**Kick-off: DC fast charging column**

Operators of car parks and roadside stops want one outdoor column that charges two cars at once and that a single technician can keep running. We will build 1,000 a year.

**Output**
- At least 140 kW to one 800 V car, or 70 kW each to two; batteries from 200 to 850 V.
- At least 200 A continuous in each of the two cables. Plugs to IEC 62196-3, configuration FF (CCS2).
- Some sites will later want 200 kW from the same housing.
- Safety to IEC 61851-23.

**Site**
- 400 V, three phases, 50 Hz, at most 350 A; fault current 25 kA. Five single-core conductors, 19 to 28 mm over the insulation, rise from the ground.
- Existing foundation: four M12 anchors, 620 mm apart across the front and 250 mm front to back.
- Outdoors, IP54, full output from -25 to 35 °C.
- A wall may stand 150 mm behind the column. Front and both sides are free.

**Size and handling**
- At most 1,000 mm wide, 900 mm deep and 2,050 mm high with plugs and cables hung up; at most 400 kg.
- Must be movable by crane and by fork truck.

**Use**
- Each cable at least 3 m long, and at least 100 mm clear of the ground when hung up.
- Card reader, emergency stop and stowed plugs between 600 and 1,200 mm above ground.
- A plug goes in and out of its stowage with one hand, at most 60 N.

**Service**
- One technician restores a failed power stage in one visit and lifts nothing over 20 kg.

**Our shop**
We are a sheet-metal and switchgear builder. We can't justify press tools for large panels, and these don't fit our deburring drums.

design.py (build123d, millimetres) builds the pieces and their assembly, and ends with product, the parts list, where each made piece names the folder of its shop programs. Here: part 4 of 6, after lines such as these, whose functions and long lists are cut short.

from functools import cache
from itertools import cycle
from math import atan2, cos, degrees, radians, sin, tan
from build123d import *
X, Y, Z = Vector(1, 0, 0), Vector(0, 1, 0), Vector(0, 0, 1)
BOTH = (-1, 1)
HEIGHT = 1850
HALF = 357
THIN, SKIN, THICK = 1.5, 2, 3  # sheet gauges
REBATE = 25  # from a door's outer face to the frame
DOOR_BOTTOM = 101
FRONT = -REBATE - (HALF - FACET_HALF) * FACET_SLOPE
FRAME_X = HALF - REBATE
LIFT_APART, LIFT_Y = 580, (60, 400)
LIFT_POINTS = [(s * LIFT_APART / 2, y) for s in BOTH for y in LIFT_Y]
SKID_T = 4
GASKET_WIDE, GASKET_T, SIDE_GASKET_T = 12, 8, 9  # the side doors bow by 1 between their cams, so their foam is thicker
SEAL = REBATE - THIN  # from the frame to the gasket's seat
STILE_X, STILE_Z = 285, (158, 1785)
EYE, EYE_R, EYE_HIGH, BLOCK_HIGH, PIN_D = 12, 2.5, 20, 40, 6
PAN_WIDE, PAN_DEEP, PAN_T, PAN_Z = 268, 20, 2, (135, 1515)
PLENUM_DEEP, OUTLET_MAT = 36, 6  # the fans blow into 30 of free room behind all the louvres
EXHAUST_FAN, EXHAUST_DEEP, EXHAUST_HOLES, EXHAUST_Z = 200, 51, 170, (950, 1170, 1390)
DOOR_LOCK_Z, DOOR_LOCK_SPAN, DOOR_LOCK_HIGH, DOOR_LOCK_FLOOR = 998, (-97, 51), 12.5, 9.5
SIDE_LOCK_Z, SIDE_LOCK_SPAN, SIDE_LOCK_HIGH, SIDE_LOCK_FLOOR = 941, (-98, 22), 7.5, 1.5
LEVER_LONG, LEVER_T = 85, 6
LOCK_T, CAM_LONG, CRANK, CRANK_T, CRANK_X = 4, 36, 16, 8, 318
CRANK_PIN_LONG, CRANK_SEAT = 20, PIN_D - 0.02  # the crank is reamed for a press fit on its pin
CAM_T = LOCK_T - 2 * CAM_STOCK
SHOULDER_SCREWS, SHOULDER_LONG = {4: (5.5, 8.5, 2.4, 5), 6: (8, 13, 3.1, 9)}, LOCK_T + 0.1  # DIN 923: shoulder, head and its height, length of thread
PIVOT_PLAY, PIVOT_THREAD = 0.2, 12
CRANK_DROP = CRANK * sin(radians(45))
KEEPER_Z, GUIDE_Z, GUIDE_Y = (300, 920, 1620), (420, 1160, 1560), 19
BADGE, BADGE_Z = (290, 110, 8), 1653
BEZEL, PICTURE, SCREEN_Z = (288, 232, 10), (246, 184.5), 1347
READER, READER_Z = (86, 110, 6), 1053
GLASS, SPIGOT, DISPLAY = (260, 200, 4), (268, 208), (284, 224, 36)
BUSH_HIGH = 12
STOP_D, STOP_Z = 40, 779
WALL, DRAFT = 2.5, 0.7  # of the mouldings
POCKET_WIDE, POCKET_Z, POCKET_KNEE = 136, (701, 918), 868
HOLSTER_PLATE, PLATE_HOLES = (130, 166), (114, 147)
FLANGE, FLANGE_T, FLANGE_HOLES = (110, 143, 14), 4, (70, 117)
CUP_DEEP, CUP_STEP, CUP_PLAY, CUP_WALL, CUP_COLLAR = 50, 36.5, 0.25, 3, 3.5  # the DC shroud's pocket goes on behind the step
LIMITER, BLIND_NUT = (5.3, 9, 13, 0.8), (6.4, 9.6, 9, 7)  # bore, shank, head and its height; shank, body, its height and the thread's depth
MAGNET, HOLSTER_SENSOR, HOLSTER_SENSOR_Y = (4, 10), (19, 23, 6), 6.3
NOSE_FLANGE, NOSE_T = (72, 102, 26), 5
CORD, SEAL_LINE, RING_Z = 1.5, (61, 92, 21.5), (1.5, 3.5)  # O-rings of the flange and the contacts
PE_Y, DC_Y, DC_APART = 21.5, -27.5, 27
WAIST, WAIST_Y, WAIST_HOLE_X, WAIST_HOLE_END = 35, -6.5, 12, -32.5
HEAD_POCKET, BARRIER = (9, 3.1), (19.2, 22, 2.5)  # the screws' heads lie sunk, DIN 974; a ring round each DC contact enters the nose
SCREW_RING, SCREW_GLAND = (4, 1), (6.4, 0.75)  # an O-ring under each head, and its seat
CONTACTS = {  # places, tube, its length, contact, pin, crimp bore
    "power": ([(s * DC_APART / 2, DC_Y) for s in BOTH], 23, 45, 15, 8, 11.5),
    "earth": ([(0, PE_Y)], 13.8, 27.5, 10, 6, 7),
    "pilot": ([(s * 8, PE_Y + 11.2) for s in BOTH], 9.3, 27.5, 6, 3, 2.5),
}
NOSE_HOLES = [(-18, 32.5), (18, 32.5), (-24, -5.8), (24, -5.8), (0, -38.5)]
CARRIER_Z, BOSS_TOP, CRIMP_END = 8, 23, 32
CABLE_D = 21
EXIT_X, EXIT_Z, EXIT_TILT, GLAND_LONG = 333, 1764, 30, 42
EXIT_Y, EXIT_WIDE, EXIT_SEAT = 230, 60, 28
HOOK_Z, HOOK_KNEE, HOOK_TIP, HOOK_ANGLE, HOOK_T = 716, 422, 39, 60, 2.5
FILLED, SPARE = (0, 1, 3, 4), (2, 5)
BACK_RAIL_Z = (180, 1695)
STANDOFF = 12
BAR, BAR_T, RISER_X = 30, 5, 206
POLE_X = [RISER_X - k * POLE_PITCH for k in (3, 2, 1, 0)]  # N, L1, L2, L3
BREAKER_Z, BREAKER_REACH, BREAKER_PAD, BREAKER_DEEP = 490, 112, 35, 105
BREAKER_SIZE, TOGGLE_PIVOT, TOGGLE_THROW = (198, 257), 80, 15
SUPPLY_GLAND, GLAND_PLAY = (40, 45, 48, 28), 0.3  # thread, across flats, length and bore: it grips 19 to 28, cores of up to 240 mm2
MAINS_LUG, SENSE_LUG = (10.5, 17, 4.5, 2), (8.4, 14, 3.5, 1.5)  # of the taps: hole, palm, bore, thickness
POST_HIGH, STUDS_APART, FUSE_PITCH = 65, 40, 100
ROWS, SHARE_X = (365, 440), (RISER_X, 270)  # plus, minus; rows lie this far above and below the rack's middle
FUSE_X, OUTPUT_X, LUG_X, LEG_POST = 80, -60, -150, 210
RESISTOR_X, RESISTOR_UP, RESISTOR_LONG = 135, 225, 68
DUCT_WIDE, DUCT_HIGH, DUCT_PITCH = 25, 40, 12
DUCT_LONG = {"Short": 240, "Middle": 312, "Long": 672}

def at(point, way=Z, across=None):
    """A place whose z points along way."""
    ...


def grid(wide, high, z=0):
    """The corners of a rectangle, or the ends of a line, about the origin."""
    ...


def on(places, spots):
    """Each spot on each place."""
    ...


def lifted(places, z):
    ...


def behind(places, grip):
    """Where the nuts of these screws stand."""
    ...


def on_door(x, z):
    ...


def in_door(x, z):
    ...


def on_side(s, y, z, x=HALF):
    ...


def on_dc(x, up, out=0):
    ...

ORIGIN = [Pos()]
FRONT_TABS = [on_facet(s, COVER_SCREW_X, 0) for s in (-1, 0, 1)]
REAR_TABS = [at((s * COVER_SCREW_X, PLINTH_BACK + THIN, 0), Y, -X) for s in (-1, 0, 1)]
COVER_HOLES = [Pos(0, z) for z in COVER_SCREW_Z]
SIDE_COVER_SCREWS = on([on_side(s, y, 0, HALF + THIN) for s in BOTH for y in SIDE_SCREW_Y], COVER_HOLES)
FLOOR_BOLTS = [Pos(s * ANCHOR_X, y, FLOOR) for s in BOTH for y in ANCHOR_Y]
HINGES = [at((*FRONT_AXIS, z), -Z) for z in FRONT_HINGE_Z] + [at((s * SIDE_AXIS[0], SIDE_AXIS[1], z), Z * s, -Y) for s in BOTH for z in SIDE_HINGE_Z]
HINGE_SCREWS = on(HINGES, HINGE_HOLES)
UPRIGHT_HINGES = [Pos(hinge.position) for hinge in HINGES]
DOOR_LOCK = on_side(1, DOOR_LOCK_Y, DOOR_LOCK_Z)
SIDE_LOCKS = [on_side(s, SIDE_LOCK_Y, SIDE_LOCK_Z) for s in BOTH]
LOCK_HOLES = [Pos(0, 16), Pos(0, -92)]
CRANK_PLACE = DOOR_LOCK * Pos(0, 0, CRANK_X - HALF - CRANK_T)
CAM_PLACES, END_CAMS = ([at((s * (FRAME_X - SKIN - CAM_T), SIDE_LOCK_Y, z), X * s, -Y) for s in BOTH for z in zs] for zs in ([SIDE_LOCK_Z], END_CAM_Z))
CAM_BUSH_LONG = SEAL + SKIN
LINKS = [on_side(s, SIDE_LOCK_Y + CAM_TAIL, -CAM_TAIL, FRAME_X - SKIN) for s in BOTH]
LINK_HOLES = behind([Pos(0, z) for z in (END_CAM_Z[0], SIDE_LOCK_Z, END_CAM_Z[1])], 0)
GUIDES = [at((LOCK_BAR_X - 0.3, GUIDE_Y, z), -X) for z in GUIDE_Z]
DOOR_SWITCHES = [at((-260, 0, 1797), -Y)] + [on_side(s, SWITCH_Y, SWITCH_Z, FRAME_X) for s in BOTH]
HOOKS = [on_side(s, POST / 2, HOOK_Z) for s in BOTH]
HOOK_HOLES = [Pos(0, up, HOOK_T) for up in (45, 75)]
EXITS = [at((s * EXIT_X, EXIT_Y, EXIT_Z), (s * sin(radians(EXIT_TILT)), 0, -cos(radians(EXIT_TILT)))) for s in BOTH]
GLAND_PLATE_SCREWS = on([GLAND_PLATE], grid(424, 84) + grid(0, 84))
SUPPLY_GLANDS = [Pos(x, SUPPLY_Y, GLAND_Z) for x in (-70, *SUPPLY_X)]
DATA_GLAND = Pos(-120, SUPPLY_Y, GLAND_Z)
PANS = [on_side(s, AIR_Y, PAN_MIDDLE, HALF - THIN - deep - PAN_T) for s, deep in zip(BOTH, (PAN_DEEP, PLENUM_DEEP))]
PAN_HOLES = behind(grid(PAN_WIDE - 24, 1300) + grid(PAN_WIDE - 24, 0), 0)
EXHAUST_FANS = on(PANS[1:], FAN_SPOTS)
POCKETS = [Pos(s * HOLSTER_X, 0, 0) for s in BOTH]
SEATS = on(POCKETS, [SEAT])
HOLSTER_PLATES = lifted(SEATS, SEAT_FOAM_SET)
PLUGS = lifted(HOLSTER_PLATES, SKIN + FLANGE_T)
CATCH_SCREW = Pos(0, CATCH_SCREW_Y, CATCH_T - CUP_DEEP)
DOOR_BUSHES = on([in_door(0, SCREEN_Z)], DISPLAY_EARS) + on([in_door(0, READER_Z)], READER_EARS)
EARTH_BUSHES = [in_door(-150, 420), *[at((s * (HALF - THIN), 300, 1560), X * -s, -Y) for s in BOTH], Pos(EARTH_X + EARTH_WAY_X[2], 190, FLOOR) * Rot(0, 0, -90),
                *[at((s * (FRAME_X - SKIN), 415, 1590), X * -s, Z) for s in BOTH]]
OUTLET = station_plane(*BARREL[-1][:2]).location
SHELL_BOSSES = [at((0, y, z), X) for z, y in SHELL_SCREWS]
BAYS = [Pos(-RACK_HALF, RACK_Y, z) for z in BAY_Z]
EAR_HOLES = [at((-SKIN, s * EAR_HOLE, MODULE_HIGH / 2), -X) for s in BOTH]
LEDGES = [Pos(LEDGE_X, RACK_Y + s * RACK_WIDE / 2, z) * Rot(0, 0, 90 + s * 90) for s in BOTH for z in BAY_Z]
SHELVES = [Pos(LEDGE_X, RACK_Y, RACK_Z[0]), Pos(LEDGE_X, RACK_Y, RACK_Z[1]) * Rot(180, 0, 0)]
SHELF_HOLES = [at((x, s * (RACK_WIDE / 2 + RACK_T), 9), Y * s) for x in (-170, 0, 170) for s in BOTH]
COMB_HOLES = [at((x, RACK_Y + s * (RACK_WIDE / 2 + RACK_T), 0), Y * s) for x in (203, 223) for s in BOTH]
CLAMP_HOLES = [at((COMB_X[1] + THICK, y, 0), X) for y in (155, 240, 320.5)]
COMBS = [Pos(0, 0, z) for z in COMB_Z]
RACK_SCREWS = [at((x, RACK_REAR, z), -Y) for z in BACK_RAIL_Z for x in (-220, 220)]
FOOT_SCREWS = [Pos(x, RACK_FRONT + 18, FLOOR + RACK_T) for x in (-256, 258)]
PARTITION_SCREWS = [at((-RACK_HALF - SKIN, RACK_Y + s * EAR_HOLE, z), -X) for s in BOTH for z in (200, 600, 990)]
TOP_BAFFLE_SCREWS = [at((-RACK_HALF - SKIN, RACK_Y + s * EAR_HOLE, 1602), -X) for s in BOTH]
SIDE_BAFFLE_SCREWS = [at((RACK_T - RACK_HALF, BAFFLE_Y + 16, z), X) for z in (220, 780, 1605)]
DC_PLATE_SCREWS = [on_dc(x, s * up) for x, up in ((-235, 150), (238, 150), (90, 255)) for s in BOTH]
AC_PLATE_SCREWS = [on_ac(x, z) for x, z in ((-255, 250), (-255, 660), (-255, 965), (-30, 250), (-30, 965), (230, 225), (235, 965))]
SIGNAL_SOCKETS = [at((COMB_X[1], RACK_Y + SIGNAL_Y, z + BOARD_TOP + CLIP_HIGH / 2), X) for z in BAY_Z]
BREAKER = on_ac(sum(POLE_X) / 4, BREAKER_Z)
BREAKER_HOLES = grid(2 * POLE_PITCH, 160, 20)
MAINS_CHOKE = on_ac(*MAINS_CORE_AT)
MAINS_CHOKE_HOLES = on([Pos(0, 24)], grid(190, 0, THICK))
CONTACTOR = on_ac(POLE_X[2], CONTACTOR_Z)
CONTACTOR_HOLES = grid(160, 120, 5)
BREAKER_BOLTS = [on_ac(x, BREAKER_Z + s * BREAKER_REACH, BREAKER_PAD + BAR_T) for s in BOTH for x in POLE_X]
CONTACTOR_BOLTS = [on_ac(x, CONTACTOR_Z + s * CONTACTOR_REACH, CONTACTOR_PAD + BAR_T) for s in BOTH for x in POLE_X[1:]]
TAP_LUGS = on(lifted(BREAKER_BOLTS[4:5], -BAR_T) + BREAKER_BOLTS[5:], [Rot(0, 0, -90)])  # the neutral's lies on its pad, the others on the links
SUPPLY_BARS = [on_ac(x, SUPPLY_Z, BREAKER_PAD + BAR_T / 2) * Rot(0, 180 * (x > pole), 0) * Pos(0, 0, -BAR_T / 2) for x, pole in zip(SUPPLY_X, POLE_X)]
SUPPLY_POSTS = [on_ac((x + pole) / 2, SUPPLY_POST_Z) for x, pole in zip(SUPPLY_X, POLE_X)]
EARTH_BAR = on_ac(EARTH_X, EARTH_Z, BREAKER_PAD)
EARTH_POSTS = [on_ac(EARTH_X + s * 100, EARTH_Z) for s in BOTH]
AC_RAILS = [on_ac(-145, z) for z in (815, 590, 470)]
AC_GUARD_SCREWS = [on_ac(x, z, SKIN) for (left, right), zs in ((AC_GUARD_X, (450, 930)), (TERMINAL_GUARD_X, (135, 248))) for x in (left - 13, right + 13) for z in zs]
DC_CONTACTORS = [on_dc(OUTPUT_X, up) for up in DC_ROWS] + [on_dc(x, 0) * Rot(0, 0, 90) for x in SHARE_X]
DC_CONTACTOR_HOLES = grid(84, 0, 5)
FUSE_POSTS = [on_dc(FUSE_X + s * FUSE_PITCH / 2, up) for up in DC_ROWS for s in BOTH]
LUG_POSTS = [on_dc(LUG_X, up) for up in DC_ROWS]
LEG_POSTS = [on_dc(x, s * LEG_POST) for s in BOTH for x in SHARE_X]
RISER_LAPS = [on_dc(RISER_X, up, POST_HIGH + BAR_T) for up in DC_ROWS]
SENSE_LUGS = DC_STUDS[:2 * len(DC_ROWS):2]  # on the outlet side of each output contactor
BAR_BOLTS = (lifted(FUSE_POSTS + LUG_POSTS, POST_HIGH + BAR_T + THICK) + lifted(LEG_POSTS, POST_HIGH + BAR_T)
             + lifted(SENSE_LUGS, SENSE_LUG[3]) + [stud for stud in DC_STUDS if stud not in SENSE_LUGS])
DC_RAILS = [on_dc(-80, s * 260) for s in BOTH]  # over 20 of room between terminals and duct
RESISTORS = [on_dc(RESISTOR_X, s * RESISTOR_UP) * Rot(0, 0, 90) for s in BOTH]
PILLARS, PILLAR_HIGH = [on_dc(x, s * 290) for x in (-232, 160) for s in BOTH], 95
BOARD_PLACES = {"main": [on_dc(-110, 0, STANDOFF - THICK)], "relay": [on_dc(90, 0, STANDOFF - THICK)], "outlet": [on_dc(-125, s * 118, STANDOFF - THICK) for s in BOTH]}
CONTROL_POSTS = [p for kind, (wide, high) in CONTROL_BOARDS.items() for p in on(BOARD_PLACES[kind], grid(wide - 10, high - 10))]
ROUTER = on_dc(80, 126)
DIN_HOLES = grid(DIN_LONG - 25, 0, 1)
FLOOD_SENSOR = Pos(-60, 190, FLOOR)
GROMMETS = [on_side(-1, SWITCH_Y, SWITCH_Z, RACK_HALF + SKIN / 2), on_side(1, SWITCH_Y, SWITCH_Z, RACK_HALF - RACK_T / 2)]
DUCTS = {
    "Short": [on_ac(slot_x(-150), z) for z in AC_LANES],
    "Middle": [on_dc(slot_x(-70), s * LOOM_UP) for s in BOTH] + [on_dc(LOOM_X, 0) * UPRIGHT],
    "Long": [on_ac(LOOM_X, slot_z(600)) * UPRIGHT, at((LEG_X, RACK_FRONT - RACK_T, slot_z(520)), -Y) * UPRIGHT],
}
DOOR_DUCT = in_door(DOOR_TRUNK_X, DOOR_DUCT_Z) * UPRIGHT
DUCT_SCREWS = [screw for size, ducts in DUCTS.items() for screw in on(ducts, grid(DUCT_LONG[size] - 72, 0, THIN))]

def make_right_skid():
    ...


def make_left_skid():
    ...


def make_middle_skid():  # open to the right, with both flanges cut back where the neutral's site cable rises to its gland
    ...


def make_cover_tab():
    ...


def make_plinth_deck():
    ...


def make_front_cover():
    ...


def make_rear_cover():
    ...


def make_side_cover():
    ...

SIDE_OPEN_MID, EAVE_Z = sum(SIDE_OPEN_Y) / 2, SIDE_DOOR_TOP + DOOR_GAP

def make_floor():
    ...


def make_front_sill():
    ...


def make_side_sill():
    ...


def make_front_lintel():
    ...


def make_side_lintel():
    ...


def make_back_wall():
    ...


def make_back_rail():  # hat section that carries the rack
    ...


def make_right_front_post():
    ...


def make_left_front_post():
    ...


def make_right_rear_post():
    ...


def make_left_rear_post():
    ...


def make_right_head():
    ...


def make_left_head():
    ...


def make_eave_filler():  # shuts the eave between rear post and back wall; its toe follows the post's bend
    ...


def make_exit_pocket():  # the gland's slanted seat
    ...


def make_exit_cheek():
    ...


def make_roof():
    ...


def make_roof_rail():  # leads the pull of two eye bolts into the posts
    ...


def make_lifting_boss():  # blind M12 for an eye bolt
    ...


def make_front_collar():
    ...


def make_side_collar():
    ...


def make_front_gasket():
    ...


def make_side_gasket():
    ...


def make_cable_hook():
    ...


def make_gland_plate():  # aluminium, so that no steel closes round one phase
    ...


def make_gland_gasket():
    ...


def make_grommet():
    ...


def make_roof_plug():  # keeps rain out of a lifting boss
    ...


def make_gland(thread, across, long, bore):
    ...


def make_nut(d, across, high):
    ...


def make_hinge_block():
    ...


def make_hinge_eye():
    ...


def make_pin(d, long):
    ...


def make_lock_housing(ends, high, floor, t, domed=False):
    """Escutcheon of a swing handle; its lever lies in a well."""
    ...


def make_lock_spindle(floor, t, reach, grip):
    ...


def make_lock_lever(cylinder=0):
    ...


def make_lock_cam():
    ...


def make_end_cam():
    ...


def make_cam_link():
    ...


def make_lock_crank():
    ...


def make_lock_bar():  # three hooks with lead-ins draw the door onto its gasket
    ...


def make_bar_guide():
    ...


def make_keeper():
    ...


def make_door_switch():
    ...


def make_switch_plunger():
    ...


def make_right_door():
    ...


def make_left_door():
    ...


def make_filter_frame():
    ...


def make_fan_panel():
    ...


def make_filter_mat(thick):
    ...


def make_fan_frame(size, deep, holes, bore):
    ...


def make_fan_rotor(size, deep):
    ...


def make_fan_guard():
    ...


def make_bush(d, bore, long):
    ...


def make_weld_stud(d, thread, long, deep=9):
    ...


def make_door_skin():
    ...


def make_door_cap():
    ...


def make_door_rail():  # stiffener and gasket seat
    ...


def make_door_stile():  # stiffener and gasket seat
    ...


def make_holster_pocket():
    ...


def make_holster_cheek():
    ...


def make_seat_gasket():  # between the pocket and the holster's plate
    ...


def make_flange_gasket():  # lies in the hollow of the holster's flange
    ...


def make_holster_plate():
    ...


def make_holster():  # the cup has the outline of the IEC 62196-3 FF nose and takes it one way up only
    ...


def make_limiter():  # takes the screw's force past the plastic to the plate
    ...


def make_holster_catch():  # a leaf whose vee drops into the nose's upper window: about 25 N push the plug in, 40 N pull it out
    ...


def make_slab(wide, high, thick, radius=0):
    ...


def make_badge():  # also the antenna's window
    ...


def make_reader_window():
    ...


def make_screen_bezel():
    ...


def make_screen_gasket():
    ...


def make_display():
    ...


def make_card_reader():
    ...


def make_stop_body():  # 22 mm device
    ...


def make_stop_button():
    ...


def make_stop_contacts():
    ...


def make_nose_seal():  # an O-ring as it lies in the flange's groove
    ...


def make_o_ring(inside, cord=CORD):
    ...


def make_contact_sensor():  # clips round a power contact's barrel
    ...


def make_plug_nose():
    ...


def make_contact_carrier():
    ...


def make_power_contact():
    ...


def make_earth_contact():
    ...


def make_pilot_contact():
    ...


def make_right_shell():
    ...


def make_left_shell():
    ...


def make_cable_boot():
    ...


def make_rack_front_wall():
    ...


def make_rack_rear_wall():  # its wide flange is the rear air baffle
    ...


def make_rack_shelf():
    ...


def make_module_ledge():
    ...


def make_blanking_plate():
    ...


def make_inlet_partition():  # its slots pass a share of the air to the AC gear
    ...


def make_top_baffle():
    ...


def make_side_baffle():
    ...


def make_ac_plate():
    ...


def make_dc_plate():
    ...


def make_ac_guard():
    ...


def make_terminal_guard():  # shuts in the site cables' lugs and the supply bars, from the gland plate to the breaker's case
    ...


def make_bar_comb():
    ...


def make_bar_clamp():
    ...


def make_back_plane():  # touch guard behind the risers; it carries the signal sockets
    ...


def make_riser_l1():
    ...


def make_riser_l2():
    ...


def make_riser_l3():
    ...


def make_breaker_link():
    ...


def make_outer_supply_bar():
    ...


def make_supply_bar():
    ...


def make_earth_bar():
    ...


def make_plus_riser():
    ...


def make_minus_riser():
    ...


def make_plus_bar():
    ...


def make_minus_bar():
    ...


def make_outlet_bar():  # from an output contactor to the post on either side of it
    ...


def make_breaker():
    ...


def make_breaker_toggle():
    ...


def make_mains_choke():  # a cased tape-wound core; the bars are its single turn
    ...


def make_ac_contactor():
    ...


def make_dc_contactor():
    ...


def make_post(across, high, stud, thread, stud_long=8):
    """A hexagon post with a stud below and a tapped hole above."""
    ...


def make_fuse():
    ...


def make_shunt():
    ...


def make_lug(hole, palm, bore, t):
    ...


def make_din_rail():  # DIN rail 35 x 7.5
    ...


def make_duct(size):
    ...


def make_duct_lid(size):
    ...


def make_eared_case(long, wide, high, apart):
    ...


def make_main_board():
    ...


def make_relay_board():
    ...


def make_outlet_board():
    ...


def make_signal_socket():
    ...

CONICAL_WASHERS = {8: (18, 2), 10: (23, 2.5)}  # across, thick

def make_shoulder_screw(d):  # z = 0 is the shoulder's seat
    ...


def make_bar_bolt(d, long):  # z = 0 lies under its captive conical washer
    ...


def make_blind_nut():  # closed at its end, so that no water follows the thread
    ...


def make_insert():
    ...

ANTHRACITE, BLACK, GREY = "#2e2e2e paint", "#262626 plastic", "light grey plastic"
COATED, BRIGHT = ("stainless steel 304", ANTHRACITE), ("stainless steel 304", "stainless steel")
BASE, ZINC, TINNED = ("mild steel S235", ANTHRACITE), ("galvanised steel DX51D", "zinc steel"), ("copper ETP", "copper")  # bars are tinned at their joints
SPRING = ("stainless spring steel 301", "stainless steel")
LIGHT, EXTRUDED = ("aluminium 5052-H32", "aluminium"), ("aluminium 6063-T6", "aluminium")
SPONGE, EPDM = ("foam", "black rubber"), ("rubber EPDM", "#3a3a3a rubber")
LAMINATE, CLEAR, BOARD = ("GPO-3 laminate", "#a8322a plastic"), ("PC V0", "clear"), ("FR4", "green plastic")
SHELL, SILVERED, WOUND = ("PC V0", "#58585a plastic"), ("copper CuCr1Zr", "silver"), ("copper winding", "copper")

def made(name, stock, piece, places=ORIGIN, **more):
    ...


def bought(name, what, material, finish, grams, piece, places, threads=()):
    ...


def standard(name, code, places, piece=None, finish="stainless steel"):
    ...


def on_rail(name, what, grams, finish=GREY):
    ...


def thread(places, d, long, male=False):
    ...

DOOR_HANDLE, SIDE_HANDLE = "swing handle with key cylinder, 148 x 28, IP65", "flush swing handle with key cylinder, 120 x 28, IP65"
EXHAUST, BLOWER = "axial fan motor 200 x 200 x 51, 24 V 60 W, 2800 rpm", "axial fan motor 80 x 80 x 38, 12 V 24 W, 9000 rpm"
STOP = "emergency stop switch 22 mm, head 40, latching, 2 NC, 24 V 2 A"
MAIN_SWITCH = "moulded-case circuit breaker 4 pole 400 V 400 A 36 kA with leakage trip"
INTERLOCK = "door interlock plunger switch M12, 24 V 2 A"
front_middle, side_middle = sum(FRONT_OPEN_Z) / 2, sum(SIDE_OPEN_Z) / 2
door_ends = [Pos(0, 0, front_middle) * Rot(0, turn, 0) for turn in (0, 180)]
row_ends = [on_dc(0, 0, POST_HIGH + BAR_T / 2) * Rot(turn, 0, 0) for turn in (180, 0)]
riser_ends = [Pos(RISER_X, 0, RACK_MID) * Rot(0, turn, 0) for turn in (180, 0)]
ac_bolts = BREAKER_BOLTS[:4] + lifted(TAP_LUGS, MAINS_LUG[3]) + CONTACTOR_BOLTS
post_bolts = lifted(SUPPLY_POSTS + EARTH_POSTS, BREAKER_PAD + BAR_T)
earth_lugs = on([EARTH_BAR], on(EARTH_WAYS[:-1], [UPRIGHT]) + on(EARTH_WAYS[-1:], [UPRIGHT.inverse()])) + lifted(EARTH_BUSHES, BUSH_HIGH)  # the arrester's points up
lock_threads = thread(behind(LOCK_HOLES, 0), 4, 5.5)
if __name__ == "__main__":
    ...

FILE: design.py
    side_reach, door_reach = REBATE + SKIN, HALF - CRANK_X
    contacts = {kind: on(PLUGS, [Pos(*spot) for spot in sizes[0]]) for kind, sizes in CONTACTS.items()}
    limiters = on(PLUGS, grid(*FLANGE_HOLES, WALL - FLANGE_T))
    nose_screws = on(PLUGS, [at((x, y, HEAD_POCKET[1]), -Z) for x, y in NOSE_HOLES])

    def contact_rings(name, kind):
        inside = CONTACTS[kind][3] - CORD
        return standard(name, f"ORING {inside}x{CORD}", lifted(contacts[kind], sum(RING_Z) / 2), make_o_ring(inside), "black rubber")

    def shoulder_screws(name, d, grams, places):
        what = f"shoulder screw DIN 923 M{d} x {LOCK_T}"
        return bought(name, what, "stainless steel 303", "stainless steel", grams, make_shoulder_screw(d), places, thread(ORIGIN, d, SHOULDER_SCREWS[d][3], True))

    def bar_bolts(name, d, grams, places, long=20):
        what = f"hexagon bolt M{d} x {long} with captive conical spring washer, DIN 6900-5"
        return bought(name, what, "bolt steel 23MnB4", "zinc steel", grams, make_bar_bolt(d, long), places, thread(ORIGIN, d, long - CONICAL_WASHERS[d][1], True))

    def ducts(size):
        long = DUCT_LONG[size]
        return bought(f"{size} duct", f"slotted wiring duct 25 x 40, {long} long", "PVC", GREY, round(0.15 * long), make_duct(size), DUCTS[size])

    def duct_lids(size):
        long = DUCT_LONG[size]
        return bought(f"{size} duct lid", f"clip-on lid for wiring duct 25, {long} long", "PVC", GREY, round(0.07 * long), make_duct_lid(size), lifted(DUCTS[size], DUCT_HIGH))

    assembly = Compound(children=[
        *made("Right skid", BASE, make_right_skid()),  # Right skid
        *made("Left skid", BASE, make_left_skid()),  # Left skid
        *made("Middle skid", BASE, make_middle_skid()),  # Middle skid
        *made("Cover tab", BASE, make_cover_tab(), FRONT_TABS + REAR_TABS),  # Cover tab
        *made("Plinth deck", BASE, make_plinth_deck()),  # Plinth deck
        *made("Front cover", COATED, make_front_cover()),  # Front cover
        *made("Rear cover", COATED, make_rear_cover()),  # Rear cover
        *made("Side cover", COATED, make_side_cover(), [Pos(-2 * HALF - THIN, 0, 0), Pos()]),  # Side cover
        *standard("Cover screw", "ISO7380 M8x12", on(FRONT_TABS + REAR_TABS, COVER_HOLES) + SIDE_COVER_SCREWS),  # Cover screw
        *made("Floor", COATED, make_floor()),  # Floor
        *made("Front sill", COATED, make_front_sill()),  # Front sill
        *made("Side sill", COATED, make_side_sill(), [Pos(THICK - 2 * FRAME_X, 0, 0), Pos()]),  # Side sill
        *made("Front lintel", COATED, make_front_lintel()),  # Front lintel
        *made("Side lintel", COATED, make_side_lintel(), [Pos(SKIN - 2 * FRAME_X, 0, 0), Pos()]),  # Side lintel
        *made("Back wall", COATED, make_back_wall()),  # Back wall
        *made("Back rail", COATED, make_back_rail(), [Pos(0, 0, z) for z in BACK_RAIL_Z]),  # Back rail
        *made("Left front post", COATED, make_left_front_post()),  # Left front post
        *made("Right front post", COATED, make_right_front_post()),  # Right front post
        *made("Left rear post", COATED, make_left_rear_post()),  # Left rear post
        *made("Right rear post", COATED, make_right_rear_post()),  # Right rear post
        *made("Left head", COATED, make_left_head()),  # Left head
        *made("Right head", COATED, make_right_head()),  # Right head
        *made("Eave filler", COATED, make_eave_filler(), [Pos(0, 0, 2 * EAVE_Z + SKIN) * Rot(0, 180, 0), Pos()]),  # Eave filler
        *made("Exit pocket", COATED, make_exit_pocket(), [Pos(0, EXIT_Y, 0) * Rot(0, 0, turn) for turn in (180, 0)]),  # Exit pocket
        *made("Exit cheek", COATED, make_exit_cheek(), [Pos(0, EXIT_Y + s * (EXIT_WIDE + SKIN) / 2, 0) * Rot(0, 0, turn) for turn in (180, 0) for s in BOTH]),  # Exit cheek
        *made("Roof", COATED, make_roof()),  # Roof
        *made("Lifting boss", COATED, make_lifting_boss(), [Pos(x, y, HEIGHT - SKIN) for x, y in LIFT_POINTS]),  # Lifting boss
        *made("Roof rail", COATED, make_roof_rail(), [Pos(0, y, HEIGHT - SKIN) for y in LIFT_Y]),  # Roof rail
        *standard("Roof plug", "ISO4026 M12x16", [Pos(x, y, HEIGHT) for x, y in LIFT_POINTS], make_roof_plug()),  # Roof plug
        *made("Front collar", COATED, make_front_collar(), [at((0, 0, front_middle), -Y)]),  # Front collar
        *made("Side collar", COATED, make_side_collar(), [on_side(s, SIDE_OPEN_MID, side_middle, FRAME_X) for s in BOTH]),  # Side collar
        *made("Bar guide", BRIGHT, make_bar_guide(), GUIDES),  # Bar guide
        *standard("Floor washer", "ISO7089 M12", FLOOR_BOLTS, make_bush(24, 13, 2.5)),  # Floor washer
        *standard("Floor bolt", "ISO4017 M12x30", lifted(FLOOR_BOLTS, 2.5)),  # Floor bolt
        *standard("Floor nut", "ISO4032 M12", behind(FLOOR_BOLTS, 2 * THICK + SKID_T), make_nut(12, 18, 10.8)),  # Floor nut
        *made("Cable hook", COATED, make_cable_hook(), HOOKS),  # Cable hook
        *standard("Hook screw", "ISO7380 M6x12", on(HOOKS, HOOK_HOLES), finish="blackened steel"),  # Hook screw
        *standard("Hook nut", "ISO4032 M6", behind(on(HOOKS, HOOK_HOLES), HOOK_T + SKIN), make_nut(6, 10, 5.2)),  # Hook nut
        *made("Gland plate", LIGHT, make_gland_plate()),  # Gland plate
        *made("Gland gasket", SPONGE, make_gland_gasket()),  # Gland gasket
        *standard("Gland plate screw", "ISO7045 M5x10", GLAND_PLATE_SCREWS),  # Gland plate screw
        *bought("Cable gland", "cable gland M32 x 1.5, nickel-plated brass, IP68", "brass C360", "chrome", 130, make_gland(32, 36, GLAND_LONG, CABLE_D), EXITS, thread(ORIGIN, 32, 10, True)),  # Cable gland
        *bought("Gland nut", "gland locknut M32 x 1.5", "brass C360", "chrome", 12, make_nut(32, 36, 4), behind(EXITS, SKIN), thread([Pos(0, 0, 4)], 32, 4)),  # Gland nut
        *bought("Supply gland", "cable gland M40 x 1.5 for 19 to 28, nickel-plated brass, IP68", "brass C360", "chrome", 190, make_gland(*SUPPLY_GLAND), SUPPLY_GLANDS, thread(ORIGIN, 40, 10, True)),  # Supply gland
        *bought("Supply gland nut", "gland locknut M40 x 1.5", "brass C360", "chrome", 24, make_nut(40, 46, 5), behind(SUPPLY_GLANDS, THICK), thread([Pos(0, 0, 5)], 40, 5)),  # Supply gland nut
        *bought("Data gland", "cable gland M20 x 1.5, nickel-plated brass, IP68", "brass C360", "chrome", 45, make_gland(20, 24, 26, 7), [DATA_GLAND], thread(ORIGIN, 20, 10, True)),  # Data gland
        *bought("Data gland nut", "gland locknut M20 x 1.5", "brass C360", "chrome", 6, make_nut(20, 24, 4), behind([DATA_GLAND], THICK), thread([Pos(0, 0, 4)], 20, 4)),  # Data gland nut
        *bought("Door switch", INTERLOCK, "PA6", BLACK, 20, make_door_switch(), DOOR_SWITCHES, thread(ORIGIN, 12, 28, True)),  # Door switch
        *bought("Switch plunger", INTERLOCK, "PA6", GREY, 2, make_switch_plunger(), DOOR_SWITCHES),  # Switch plunger
        *bought("Switch nut", "panel nut M12 x 1.5", "brass C360", "chrome", 4, make_nut(12, 17, 4), behind(DOOR_SWITCHES[:1], SKIN) + behind(DOOR_SWITCHES[1:], THICK), thread([Pos(0, 0, 4)], 12, 4)),  # Switch nut
        *bought("Flood sensor", "water leak sensor 24 V", "ABS", BLACK, 40, make_eared_case(30, 30, 22, 44), [FLOOD_SENSOR]),  # Flood sensor
        *standard("Sensor screw", "ISO7045 M4x6", on([FLOOD_SENSOR], grid(44, 0, SKIN))),  # Sensor screw
        *made("Hinge block", BRIGHT, make_hinge_block(), HINGES),  # Hinge block
        *bought("Hinge pin", "centre-grooved pin ISO 8742 6 x 40", "stainless steel 303", "stainless steel", 9, make_pin(PIN_D, BLOCK_HIGH), lifted(UPRIGHT_HINGES, -BLOCK_HIGH / 2)),  # Hinge pin
        *standard("Hinge screw", "ISO7045 M5x10", HINGE_SCREWS),  # Hinge screw
        *made("Hinge eye", COATED, make_hinge_eye(), lifted(UPRIGHT_HINGES, -EYE_HIGH / 2)),  # Hinge eye
        *bought("Door lock housing", DOOR_HANDLE, "zinc", "#3a3a3a paint", 220, make_lock_housing(DOOR_LOCK_SPAN, DOOR_LOCK_HIGH, DOOR_LOCK_FLOOR, SKIN, True), [DOOR_LOCK], lock_threads),  # Door lock housing
        *bought("Door lock spindle", DOOR_HANDLE, "zinc", "chrome", 50, make_lock_spindle(DOOR_LOCK_FLOOR, SKIN, door_reach, CRANK_T), [DOOR_LOCK], thread(behind(ORIGIN, door_reach + CRANK_T), 5, 12)),  # Door lock spindle
        *bought("Door lock lever", DOOR_HANDLE, "zinc", "chrome", 65, make_lock_lever(3), lifted([DOOR_LOCK], DOOR_LOCK_FLOOR + LEVER_T / 2)),  # Door lock lever
        *bought("Side lock housing", SIDE_HANDLE, "zinc", "#1c1c1c paint", 110, make_lock_housing(SIDE_LOCK_SPAN, SIDE_LOCK_HIGH, SIDE_LOCK_FLOOR, THIN), SIDE_LOCKS, lock_threads),  # Side lock housing
        *bought("Side lock spindle", SIDE_HANDLE, "zinc", "#1c1c1c paint", 30, make_lock_spindle(SIDE_LOCK_FLOOR, THIN, side_reach, CAM_T), SIDE_LOCKS, thread(behind(ORIGIN, side_reach + CAM_T), 5, 12)),  # Side lock spindle
        *bought("Side lock lever", SIDE_HANDLE, "zinc", "#1c1c1c paint", 60, make_lock_lever(), lifted(SIDE_LOCKS, SIDE_LOCK_FLOOR + LEVER_T / 2)),  # Side lock lever
        *standard("Lock screw", "ISO7045 M4x6", behind(on([DOOR_LOCK], LOCK_HOLES), SKIN) + behind(on(SIDE_LOCKS, LOCK_HOLES), THIN)),  # Lock screw
        *made("Lock crank", BRIGHT, make_lock_crank(), [CRANK_PLACE]),  # Lock crank
        *standard("Crank pin", "ISO2338 6x20", [CRANK_PLACE * Pos(-CRANK_DROP, -CRANK_DROP, CRANK_T - CRANK_PIN_LONG)], make_pin(PIN_D, CRANK_PIN_LONG)),  # Crank pin
        *made("Lock cam", BRIGHT, make_lock_cam(), CAM_PLACES),  # Lock cam
        *made("End cam", BRIGHT, make_end_cam(), END_CAMS),  # End cam
        *made("Cam link", BRIGHT, make_cam_link(), LINKS),  # Cam link
        *shoulder_screws("Link screw", 4, 2, on(LINKS, LINK_HOLES)),  # Link screw
        *shoulder_screws("Pivot screw", 6, 6, behind(END_CAMS, -CAM_T)),  # Pivot screw
        *bought("Cam bush", "flanged weld bush M6 x 25.5", "stainless steel 304", "stainless steel", 20, make_weld_stud(12, 6, CAM_BUSH_LONG, PIVOT_THREAD), behind(END_CAMS, -CAM_T - CAM_BUSH_LONG), thread([Pos(0, 0, CAM_BUSH_LONG)], 6, PIVOT_THREAD)),  # Cam bush
        *bought("Lock washer", "wide washer ISO 7093 M5", "stainless steel 304", "stainless steel", 1.5, make_bush(15, 5.3, 1), behind([CRANK_PLACE, *CAM_PLACES], 0) + GUIDES),  # Lock washer
        *standard("Cam screw", "ISO7045 M5x10", lifted(behind([CRANK_PLACE, *CAM_PLACES], 0) + GUIDES, 1)),  # Cam screw
        *made("Lock bar", BRIGHT, make_lock_bar()),  # Lock bar
        *made("Left door", COATED, make_left_door()),  # Left door
        *made("Right door", COATED, make_right_door()),  # Right door
        *bought("Pan bush", "flanged weld bush M4 x 20", "stainless steel 304", ANTHRACITE, 6, make_weld_stud(8, 4, PAN_DEEP), on(PANS[:1], lifted(PAN_HOLES, -PAN_T - PAN_DEEP)), thread([Pos(0, 0, PAN_DEEP)], 4, 9)),  # Pan bush
        *bought("Plenum bush", "flanged weld bush M4 x 36", "stainless steel 304", ANTHRACITE, 14, make_weld_stud(8, 4, PLENUM_DEEP), on(PANS[1:], lifted(PAN_HOLES, -PAN_T - PLENUM_DEEP)), thread([Pos(0, 0, PLENUM_DEEP)], 4, 9)),  # Plenum bush
        *bought("Side gasket", "self-adhesive EPDM sponge gasket 12 x 9, 3.7 m", "foam", "black rubber", 80, make_side_gasket(), [on_side(s, SIDE_OPEN_MID, side_middle, HALF - THIN - SIDE_GASKET_T) for s in BOTH]),  # Side gasket
        *bought("Filter mat", "filter mat G3, 20 thick", "foam", "#3c3c3c fabric", 160, make_filter_mat(PAN_DEEP), lifted(PANS[:1], PAN_T)),  # Filter mat
        *bought("Outlet mat", "filter mat G2, 6 thick, on self-adhesive hook tape", "foam", "#3c3c3c fabric", 60, make_filter_mat(OUTLET_MAT), lifted(PANS[1:], PAN_T + PLENUM_DEEP - OUTLET_MAT)),  # Outlet mat
        *made("Filter frame", ZINC, make_filter_frame(), PANS[:1]),  # Filter frame
        *made("Fan panel", ZINC, make_fan_panel(), PANS[1:]),  # Fan panel
        *standard("Pan screw", "ISO7045 M4x8", on(PANS, PAN_HOLES)),  # Pan screw
        *bought("Exhaust fan", EXHAUST, "aluminium A380", BLACK, 1300, make_fan_frame(EXHAUST_FAN, EXHAUST_DEEP, EXHAUST_HOLES, 4.5), EXHAUST_FANS),  # Exhaust fan
        *bought("Exhaust rotor", EXHAUST, "PA6-GF30", BLACK, 600, make_fan_rotor(EXHAUST_FAN, EXHAUST_DEEP), EXHAUST_FANS),  # Exhaust rotor
        *bought("Fan guard", "wire finger guard 200", "mild steel S235", "chrome", 110, make_fan_guard(), lifted(EXHAUST_FANS, EXHAUST_DEEP)),  # Fan guard
        *standard("Exhaust screw", "ISO4762 M4x60", on(EXHAUST_FANS, grid(EXHAUST_HOLES, EXHAUST_HOLES, EXHAUST_DEEP + THIN))),  # Exhaust screw
        *made("Door skin", COATED, make_door_skin()),  # Door skin
        *made("Door cap", COATED, make_door_cap(), [Pos(0, 0, z) for z in (HEIGHT - SKIN, DOOR_BOTTOM)]),  # Door cap
        *made("Door rail", COATED, make_door_rail(), lifted(door_ends, STILE_Z[1] - front_middle)),  # Door rail
        *made("Door stile", COATED, make_door_stile(), door_ends),  # Door stile
        *made("Keeper", COATED, make_keeper(), [Pos(0, 0, z) for z in KEEPER_Z]),  # Keeper
        *made("Holster pocket", COATED, make_holster_pocket(), POCKETS),  # Holster pocket
        *made("Holster cheek", COATED, make_holster_cheek(), on(POCKETS, grid(POCKET_WIDE + SKIN, 0))),  # Holster cheek
        *bought("Door bush", "flanged weld bush M4 x 12", "stainless steel 304", ANTHRACITE, 4, make_weld_stud(8, 4, BUSH_HIGH), DOOR_BUSHES, thread([Pos(0, 0, BUSH_HIGH)], 4, 9)),  # Door bush
        *bought("Earth stud", "flanged weld bush M6 x 12", "stainless steel 304", "stainless steel", 8, make_weld_stud(12, 6, BUSH_HIGH), EARTH_BUSHES, thread([Pos(0, 0, BUSH_HIGH)], 6, 9)),  # Earth stud
        *bought("Front gasket", "self-adhesive EPDM sponge gasket 12 x 8, 4.7 m", "foam", "black rubber", 90, make_front_gasket(), [at((0, GASKET_T - SEAL, front_middle), -Y)]),  # Front gasket
        *made("Badge", ("PC V0", "#2a2a2a plastic"), make_badge(), [on_door(0, BADGE_Z)]),  # Badge
        *bought("Antenna", "self-adhesive LTE antenna 120 x 30", "ABS", BLACK, 30, make_slab(120, 30, 8, 4), [at((0, FRONT, BADGE_Z), Y)]),  # Antenna
        *made("Screen bezel", ("PC-ABS V0", "#383838 plastic"), make_screen_bezel(), [on_door(0, SCREEN_Z)]),  # Screen bezel
        *bought("Screen glass", "toughened touch glass 260 x 200 x 4", "glass", "#050505 plastic", 520, make_slab(*GLASS, 2), [at((0, FRONT, SCREEN_Z), Y)]),  # Screen glass
        *made("Screen gasket", SPONGE, make_screen_gasket(), [in_door(0, SCREEN_Z)]),  # Screen gasket
        *bought("Display", "12.1 inch panel display 12 V 20 W", "aluminium 5052-H32", "aluminium", 2300, make_display(), [in_door(0, SCREEN_Z)]),  # Display
        *made("Reader window", ("PC V0", "#2c2c2c plastic"), make_reader_window(), [on_door(0, READER_Z)]),  # Reader window
        *bought("Card reader", "RFID card reader 13.56 MHz, 12 V 2 W", "ABS V0", BLACK, 90, make_card_reader(), [in_door(0, READER_Z)]),  # Card reader
        *standard("Display screw", "ISO7045 M4x8", lifted(DOOR_BUSHES, BUSH_HIGH + SKIN)),  # Display screw
        *bought("Stop body", STOP, "PA6", BLACK, 25, make_stop_body(), [on_door(0, STOP_Z)], thread(ORIGIN, 22, 14, True)),  # Stop body
        *bought("Stop button", STOP, "PA6", "#e8343a plastic", 15, make_stop_button(), [on_door(0, STOP_Z)]),  # Stop button
        *bought("Stop nut", "panel nut M22 x 1.5", "PA6", BLACK, 3, make_nut(22, 28, 6), [in_door(0, STOP_Z)], thread([Pos(0, 0, 6)], 22, 6)),  # Stop nut
        *bought("Stop contacts", "clip-on switch contact block 2 NC, 24 V 2 A", "PA6", GREY, 25, make_stop_contacts(), [on_door(0, STOP_Z)]),  # Stop contacts
        *bought("Door duct", "self-adhesive slotted wiring duct 25 x 40, 672 long", "PVC", GREY, 105, make_duct("Long"), [DOOR_DUCT]),  # Door duct
        *bought("Door duct lid", "clip-on lid for the self-adhesive wiring duct 25, 672 long", "PVC", GREY, 47, make_duct_lid("Long"), lifted([DOOR_DUCT], DUCT_HIGH)),  # Door duct lid
        *made("Seat gasket", SPONGE, make_seat_gasket(), SEATS),  # Seat gasket
        *made("Holster plate", COATED, make_holster_plate(), HOLSTER_PLATES),  # Holster plate
        *bought("Holster nut", "blind self-clinching nut M5", "stainless steel 420", "stainless steel", 4, make_blind_nut(), behind(on(HOLSTER_PLATES, grid(*FLANGE_HOLES)), 0), thread([Pos(0, 0, BLIND_NUT[3])], 5, BLIND_NUT[3] + 0.9)),  # Holster nut
        *standard("Holster plate screw", "ISO7380 M4x8", on(HOLSTER_PLATES, grid(*PLATE_HOLES, SKIN))),  # Holster plate screw
        *made("Flange gasket", SPONGE, make_flange_gasket(), lifted(HOLSTER_PLATES, SKIN)),  # Flange gasket
        *made("Holster", ("PC V0", "#2b2b2b plastic"), make_holster(), PLUGS),  # Holster
        *bought("Holster limiter", "headed compression limiter M5 x 2.5", "stainless steel 303", "blackened steel", 1.5, make_limiter(), limiters),  # Holster limiter
        *standard("Holster screw", "ISO7380 M5x10", lifted(limiters, LIMITER[3]), finish="blackened steel"),  # Holster screw
        *made("Holster catch", SPRING, make_holster_catch(), PLUGS, flexible=True),  # Holster catch
        *standard("Catch screw", "TAPPING 3.5x9.5", on(PLUGS, [CATCH_SCREW])),  # Catch screw
        *bought("Holster sensor", "self-adhesive Hall sensor 24 V, omnipolar, 2 mT", "ABS", GREY, 8, make_slab(*HOLSTER_SENSOR, 2), behind(on(PLUGS, [Pos(WAIST_HOLE_X, HOLSTER_SENSOR_Y)]), CUP_STEP + CUP_WALL)),  # Holster sensor
        *made("Plug nose", ("PA6-GF30 V0", "#505052 plastic"), make_plug_nose(), PLUGS),  # Plug nose
        *standard("Nose magnet", "MAGNET {}x{}".format(*MAGNET), on(PLUGS, [Pos(WAIST_HOLE_X, WAIST_Y, WAIST_HOLE_END)]), make_pin(*MAGNET), "chrome"),  # Nose magnet
        *made("Power contact", SILVERED, make_power_contact(), contacts["power"]),  # Power contact
        *made("Earth contact", SILVERED, make_earth_contact(), contacts["earth"]),  # Earth contact
        *made("Pilot contact", SILVERED, make_pilot_contact(), contacts["pilot"]),  # Pilot contact
        *contact_rings("Power ring", "power"),  # Power ring
        *contact_rings("Earth ring", "earth"),  # Earth ring
        *contact_rings("Pilot ring", "pilot"),  # Pilot ring
        *bought("Nose seal", "O-ring 84 x 1.5", *EPDM, 0.6, make_nose_seal(), lifted(PLUGS, NOSE_T - 0.3 * CORD)),  # Nose seal
        *bought("Contact sensor", "insulated Pt1000 temperature sensor with clip", "PA6", GREY, 2, make_contact_sensor(), lifted(contacts["power"], CARRIER_Z + THICK)),  # Contact sensor
        *bought("Coding resistor", "sleeved resistor 1.5 kohm 0.5 W", "epoxy moulding compound", BLACK, 1, make_pin(5, 12), on(PLUGS, [Pos(14, PE_Y - 6, CARRIER_Z + 3)])),  # Coding resistor
        *made("Contact carrier", ("PA6-GF30 V0", BLACK), make_contact_carrier(), PLUGS),  # Contact carrier
        *standard("Carrier insert", "INSERT M4x8", on(PLUGS, [Pos(x, y, BOSS_TOP) for x, y in NOSE_HOLES]), make_insert(), "brass"),  # Carrier insert
        *standard("Screw ring", "ORING {}x{}".format(*SCREW_RING), lifted(nose_screws, -SCREW_GLAND[1] / 2), make_o_ring(*SCREW_RING), "black rubber"),  # Screw ring
        *standard("Nose screw", "ISO7045 M4x20", nose_screws),  # Nose screw
        *made("Left shell", SHELL, make_left_shell(), PLUGS),  # Left shell
        *made("Right shell", SHELL, make_right_shell(), PLUGS),  # Right shell
        *standard("Shell screw", "TAPPING 3.5x13", on(PLUGS, lifted(SHELL_BOSSES, 3)), finish="blackened steel"),  # Shell screw
        *made("Cable boot", EPDM, make_cable_boot(), on(PLUGS, [OUTLET])),  # Cable boot
        *made("Rack front wall", ZINC, make_rack_front_wall()),  # Rack front wall
        *made("Rack rear wall", ZINC, make_rack_rear_wall()),  # Rack rear wall

        *made("Module ledge", ZINC, make_module_ledge(), LEDGES),  # Module ledge
        *made("Rack shelf", ZINC, make_rack_shelf(), SHELVES),  # Rack shelf
        *standard("Shelf screw", "TAPPING 4.8x9.5", on(SHELVES, SHELF_HOLES)),  # Shelf screw
        *standard("Rack bolt", "ISO4017 M6x12", RACK_SCREWS + FOOT_SCREWS),  # Rack bolt
        *made("Blanking plate", ZINC, make_blanking_plate(), [BAYS[k] for k in SPARE]),  # Blanking plate
        *made("Inlet partition", ZINC, make_inlet_partition()),  # Inlet partition
        *standard("Partition screw", "ISO7045 M5x8", PARTITION_SCREWS),  # Partition screw
        *made("Top baffle", ZINC, make_top_baffle()),  # Top baffle
        *made("Side baffle", ZINC, make_side_baffle()),  # Side baffle
        *standard("Baffle screw", "ISO7045 M5x8", TOP_BAFFLE_SCREWS + on([BAYS[k] for k in SPARE], EAR_HOLES)),  # Baffle screw
        *standard("Side baffle screw", "TAPPING 4.8x9.5", SIDE_BAFFLE_SCREWS),  # Side baffle screw
        *bought("Grommet", "cable grommet for a hole of 10", *EPDM, 0.7, make_grommet(), GROMMETS),  # Grommet
        *standard("Bay standoff", "STANDOFF M5x8", behind(on(BAYS, EAR_HOLES), SKIN), make_bush(7.1, 5, 8)),  # Bay standoff
        *ducts("Short"),  # Short duct
        *ducts("Middle"),  # Middle duct
        *ducts("Long"),  # Long duct
        *duct_lids("Short"),  # Short duct lid
        *duct_lids("Middle"),  # Middle duct lid
        *duct_lids("Long"),  # Long duct lid
        *standard("Duct screw", "ISO7045 M4x6", DUCT_SCREWS),  # Duct screw
        *standard("Plate standoff", "STANDOFF M5x12", lifted(DC_PLATE_SCREWS + AC_PLATE_SCREWS, -THICK - STANDOFF), make_bush(7.1, 5, STANDOFF)),  # Plate standoff
        *standard("Plate screw", "ISO7045 M5x10", DC_PLATE_SCREWS + AC_PLATE_SCREWS),  # Plate screw
        *made("Bar comb", LAMINATE, make_bar_comb(), COMBS),  # Bar comb
        *standard("Comb screw", "ISO7045 M5x16", on(COMBS, COMB_HOLES)),  # Comb screw
        *made("Bar clamp", LAMINATE, make_bar_clamp(), COMBS),  # Bar clamp
        *standard("Clamp screw", "ISO4762 M5x55", on(COMBS, CLAMP_HOLES)),  # Clamp screw
        *made("Back plane", LAMINATE, make_back_plane()),  # Back plane
        *bought("Signal socket", "blind-mate CAN socket, 12 way", "PBT-GF30 V0", BLACK, 18, make_signal_socket(), SIGNAL_SOCKETS, thread(grid(0, 24), 3, 8)),  # Signal socket
        *standard("Socket screw", "ISO7045 M3x8", on(SIGNAL_SOCKETS, grid(0, 24, THICK))),  # Socket screw
        *made("Riser L1", TINNED, make_riser_l1()),  # Riser L1
        *made("Riser L2", TINNED, make_riser_l2()),  # Riser L2
        *made("Riser L3", TINNED, make_riser_l3()),  # Riser L3
        *made("Plus riser", TINNED, make_plus_riser(), riser_ends),  # Plus riser
        *made("Minus riser", TINNED, make_minus_riser(), riser_ends),  # Minus riser
        *made("AC plate", ZINC, make_ac_plate()),  # AC plate
        *bought("Breaker", MAIN_SWITCH, "BMC", GREY, 8200, make_breaker(), [BREAKER], thread(lifted(on([BREAKER.inverse()], BREAKER_BOLTS), -BAR_T), 10, 19)),  # Breaker
        *bought("Breaker toggle", MAIN_SWITCH, "PA6-GF30 V0", BLACK, 50, make_breaker_toggle(), [BREAKER * Pos(0, 0, TOGGLE_PIVOT) * Rot(-TOGGLE_THROW, 0, 0)]),  # Breaker toggle
        *standard("Breaker screw", "ISO7045 M5x25", on([BREAKER], BREAKER_HOLES)),  # Breaker screw
        *bought("AC contactor", "contactor 3 pole 400 V 400 A AC-1, coil 24 V", "BMC", "#55585c plastic", 7400, make_ac_contactor(), [CONTACTOR], thread(lifted(on([CONTACTOR.inverse()], CONTACTOR_BOLTS), -BAR_T), 10, 12)),  # AC contactor
        *standard("AC contactor screw", "ISO7045 M5x10", on([CONTACTOR], CONTACTOR_HOLES)),  # AC contactor screw
        *bought("Supply insulator", "standoff insulator 35 high, M6 stud, M8, 1000 V", "BMC", "#a8322a plastic", 55, make_post(28, BREAKER_PAD, 6, 8), SUPPLY_POSTS, thread(ORIGIN, 6, 8, True) + thread([Pos(0, 0, BREAKER_PAD)], 8, 16)),  # Supply insulator
        *bought("Earth pillar", "brass spacer 35 long, M6 stud, M8", "brass C360", "brass", 70, make_post(17, BREAKER_PAD, 6, 8), EARTH_POSTS, thread(ORIGIN, 6, 8, True) + thread([Pos(0, 0, BREAKER_PAD)], 8, 16)),  # Earth pillar
        *made("Supply bar", TINNED, make_supply_bar(), SUPPLY_BARS[1:3]),  # Supply bar
        *made("Outer supply bar", TINNED, make_outer_supply_bar(), SUPPLY_BARS[::3]),  # Outer supply bar
        *made("Breaker link", TINNED, make_breaker_link(), [Pos(x, 0, 0) for x in POLE_X[1:]]),  # Breaker link
        *bought("Mains choke", "cased nanocrystalline common-mode core for busbars, window 176 x 42", "PA6-GF30 V0", BLACK, 1100, make_mains_choke(), [MAINS_CHOKE]),  # Mains choke
        *standard("Mains choke screw", "ISO7045 M5x8", on([MAINS_CHOKE], MAINS_CHOKE_HOLES)),  # Mains choke screw
        *made("Earth bar", TINNED, make_earth_bar(), [EARTH_BAR]),  # Earth bar
        *bought("Tap lug", "cable lug 10 mm2 M10", "copper", "tin", 9, make_lug(*MAINS_LUG), TAP_LUGS),  # Tap lug
        *bar_bolts("Terminal bolt", 10, 28, ac_bolts),  # Terminal bolt
        *bar_bolts("Bar bolt", 8, 15, post_bolts + BAR_BOLTS + RISER_LAPS),  # Bar bolt
        *standard("Bar nut", "ISO4032 M8", behind(RISER_LAPS, 2 * BAR_T), make_nut(8, 13, 6.8)),  # Bar nut
        *bought("Earth lug", "earth cable lug M6", "copper", "tin", 6, make_lug(6.4, 13, 7, 1.5), earth_lugs),  # Earth lug
        *standard("Earth bolt", "ISO4017 M6x8", lifted(earth_lugs, 1.5)),  # Earth bolt
        *bought("DIN rail", "DIN rail 35 x 7.5, 250 long", "galvanised steel DX51D", "zinc steel", 80, make_din_rail(), AC_RAILS + DC_RAILS),  # DIN rail
        *standard("Rail screw", "ISO7045 M5x8", on(AC_RAILS + DC_RAILS, DIN_HOLES)),  # Rail screw
        *on_rail("AC arrester", "surge arrester type 2, 4 pole 400 V 40 kA", 450),  # AC arrester
        *on_rail("Arrester breaker", "circuit breaker 4 pole 400 V 63 A", 500),  # Arrester breaker
        *on_rail("Auxiliary breaker", "circuit breaker 230 V 10 A with 30 mA leakage trip", 220),  # Auxiliary breaker
        *on_rail("Hygrostat", "temperature and humidity sensor 24 V", 90),  # Hygrostat
        *on_rail("Supply 24V", "power supply 230 V to 24 V 480 W", 1500, "aluminium"),  # Supply 24V
        *on_rail("Supply 12V", "power supply 230 V to 12 V 120 W", 600, "aluminium"),  # Supply 12V
        *on_rail("Safety relay", "safety relay 24 V, two channels", 200, "#e3b505 plastic"),  # Safety relay
        *on_rail("Mains filter", "parallel EMC filter 3 phase 400 V, 3 x 22 uF X2 with bleeders, 470 nF Y2", 650),  # Mains filter
        *on_rail("Terminal block", "terminal block 12 way, 4 mm2", 140),  # Terminal block
        *on_rail("Heater", "touch-safe cabinet heater 230 V 100 W with thermostat and thermal fuse", 350, BLACK),  # Heater
        *made("AC guard", CLEAR, make_ac_guard()),  # AC guard
        *made("Terminal guard", CLEAR, make_terminal_guard()),  # Terminal guard
        *standard("AC guard screw", "ISO7045 M5x8", AC_GUARD_SCREWS),  # AC guard screw
        *made("DC plate", ZINC, make_dc_plate()),  # DC plate
        *bought("DC contactor", "sealed DC contactor 1000 V 400 A, coil 24 V", "PBT-GF30 V0", BLACK, 650, make_dc_contactor(), DC_CONTACTORS, thread(grid(STUDS_APART, 0, POST_HIGH), 8, 16)),  # DC contactor
        *standard("DC contactor screw", "ISO7045 M5x10", on(DC_CONTACTORS, DC_CONTACTOR_HOLES)),  # DC contactor screw
        *bought("Bar insulator", "standoff insulator 65 high, M6 stud, M8, 1500 V", "BMC", "#a8322a plastic", 95, make_post(28, POST_HIGH, 6, 8), FUSE_POSTS + LUG_POSTS + LEG_POSTS, thread(ORIGIN, 6, 8, True) + thread([Pos(0, 0, POST_HIGH)], 8, 16)),  # Bar insulator
        *made("Plus bar", TINNED, make_plus_bar(), row_ends),  # Plus bar
        *made("Minus bar", TINNED, make_minus_bar(), row_ends),  # Minus bar
        *made("Outlet bar", TINNED, make_outlet_bar(), on(lifted(DC_CONTACTORS[:4], POST_HIGH), [Rot(0, 0, turn) for turn in (0, 180)])),  # Outlet bar
        *bought("Fuse", "bolted fuse aR 1000 V DC 500 A", "ceramic steatite", "white ceramic", 330, make_fuse(), [on_dc(FUSE_X, s * ROWS[0], POST_HIGH + BAR_T) for s in BOTH]),  # Fuse
        *bought("Shunt", "shunt 500 A 75 mV", "brass C260", "brass", 260, make_shunt(), [on_dc(FUSE_X, s * ROWS[1], POST_HIGH + BAR_T) for s in BOTH]),  # Shunt
        *bought("Outlet lug", "cable lug 70 mm2 M8", "copper", "tin", 35, make_lug(8.4, 22, 11.5, THICK), lifted(LUG_POSTS, POST_HIGH + BAR_T)),  # Outlet lug
        *bought("Sense lug", "cable lug 6 mm2 M8", "copper", "tin", 5, make_lug(*SENSE_LUG), SENSE_LUGS),  # Sense lug
        *on_rail("Tap fuses", "fuse holder 2 pole with fuses 10x38 gPV 1000 V DC 16 A", 130),  # Tap fuses
        *on_rail("DC meter", "DC energy meter 1000 V with shunt input, RS485, 24 V", 300),  # DC meter
        *on_rail("Insulation monitor", "insulation monitor 1000 V DC, 24 V", 200),  # Insulation monitor
        *on_rail("DC arrester", "surge arrester type 2, 2 pole 1000 V DC", 350),  # DC arrester
        *on_rail("Discharge relay", "relay 1000 V DC 10 A, coil 24 V", 180),  # Discharge relay
        *bought("Discharge resistor", "aluminium-clad resistor 1 kohm 100 W", "aluminium 6063-T6", "gold", 120, make_eared_case(RESISTOR_LONG, 28, 36, 84), RESISTORS),  # Discharge resistor
        *bought("Router", "LTE router 12 V 5 W", "aluminium 6063-T6", "aluminium", 200, make_eared_case(70, 74, 38, 84), [ROUTER]),  # Router
        *standard("Case screw", "ISO7045 M4x6", on(RESISTORS + [ROUTER], grid(84, 0, SKIN))),  # Case screw
        *standard("Control standoff", "STANDOFF M3x12", lifted(CONTROL_POSTS, -STANDOFF), make_bush(4.2, 3, STANDOFF)),  # Control standoff
        *made("Main board", BOARD, make_main_board(), BOARD_PLACES["main"]),  # Main board
        *made("Relay board", BOARD, make_relay_board(), BOARD_PLACES["relay"]),  # Relay board
        *made("Outlet board", BOARD, make_outlet_board(), BOARD_PLACES["outlet"]),  # Outlet board
        *standard("Control screw", "ISO7045 M3x6", lifted(CONTROL_POSTS, 1.6)),  # Control screw
        *bought("Guard pillar", "insulating spacer M5 x 95", "PA6-GF30 V0", BLACK, 22, make_post(13, PILLAR_HIGH, 5, 5), PILLARS, thread(ORIGIN, 5, 8, True) + thread([Pos(0, 0, PILLAR_HIGH)], 5, 16)),  # Guard pillar
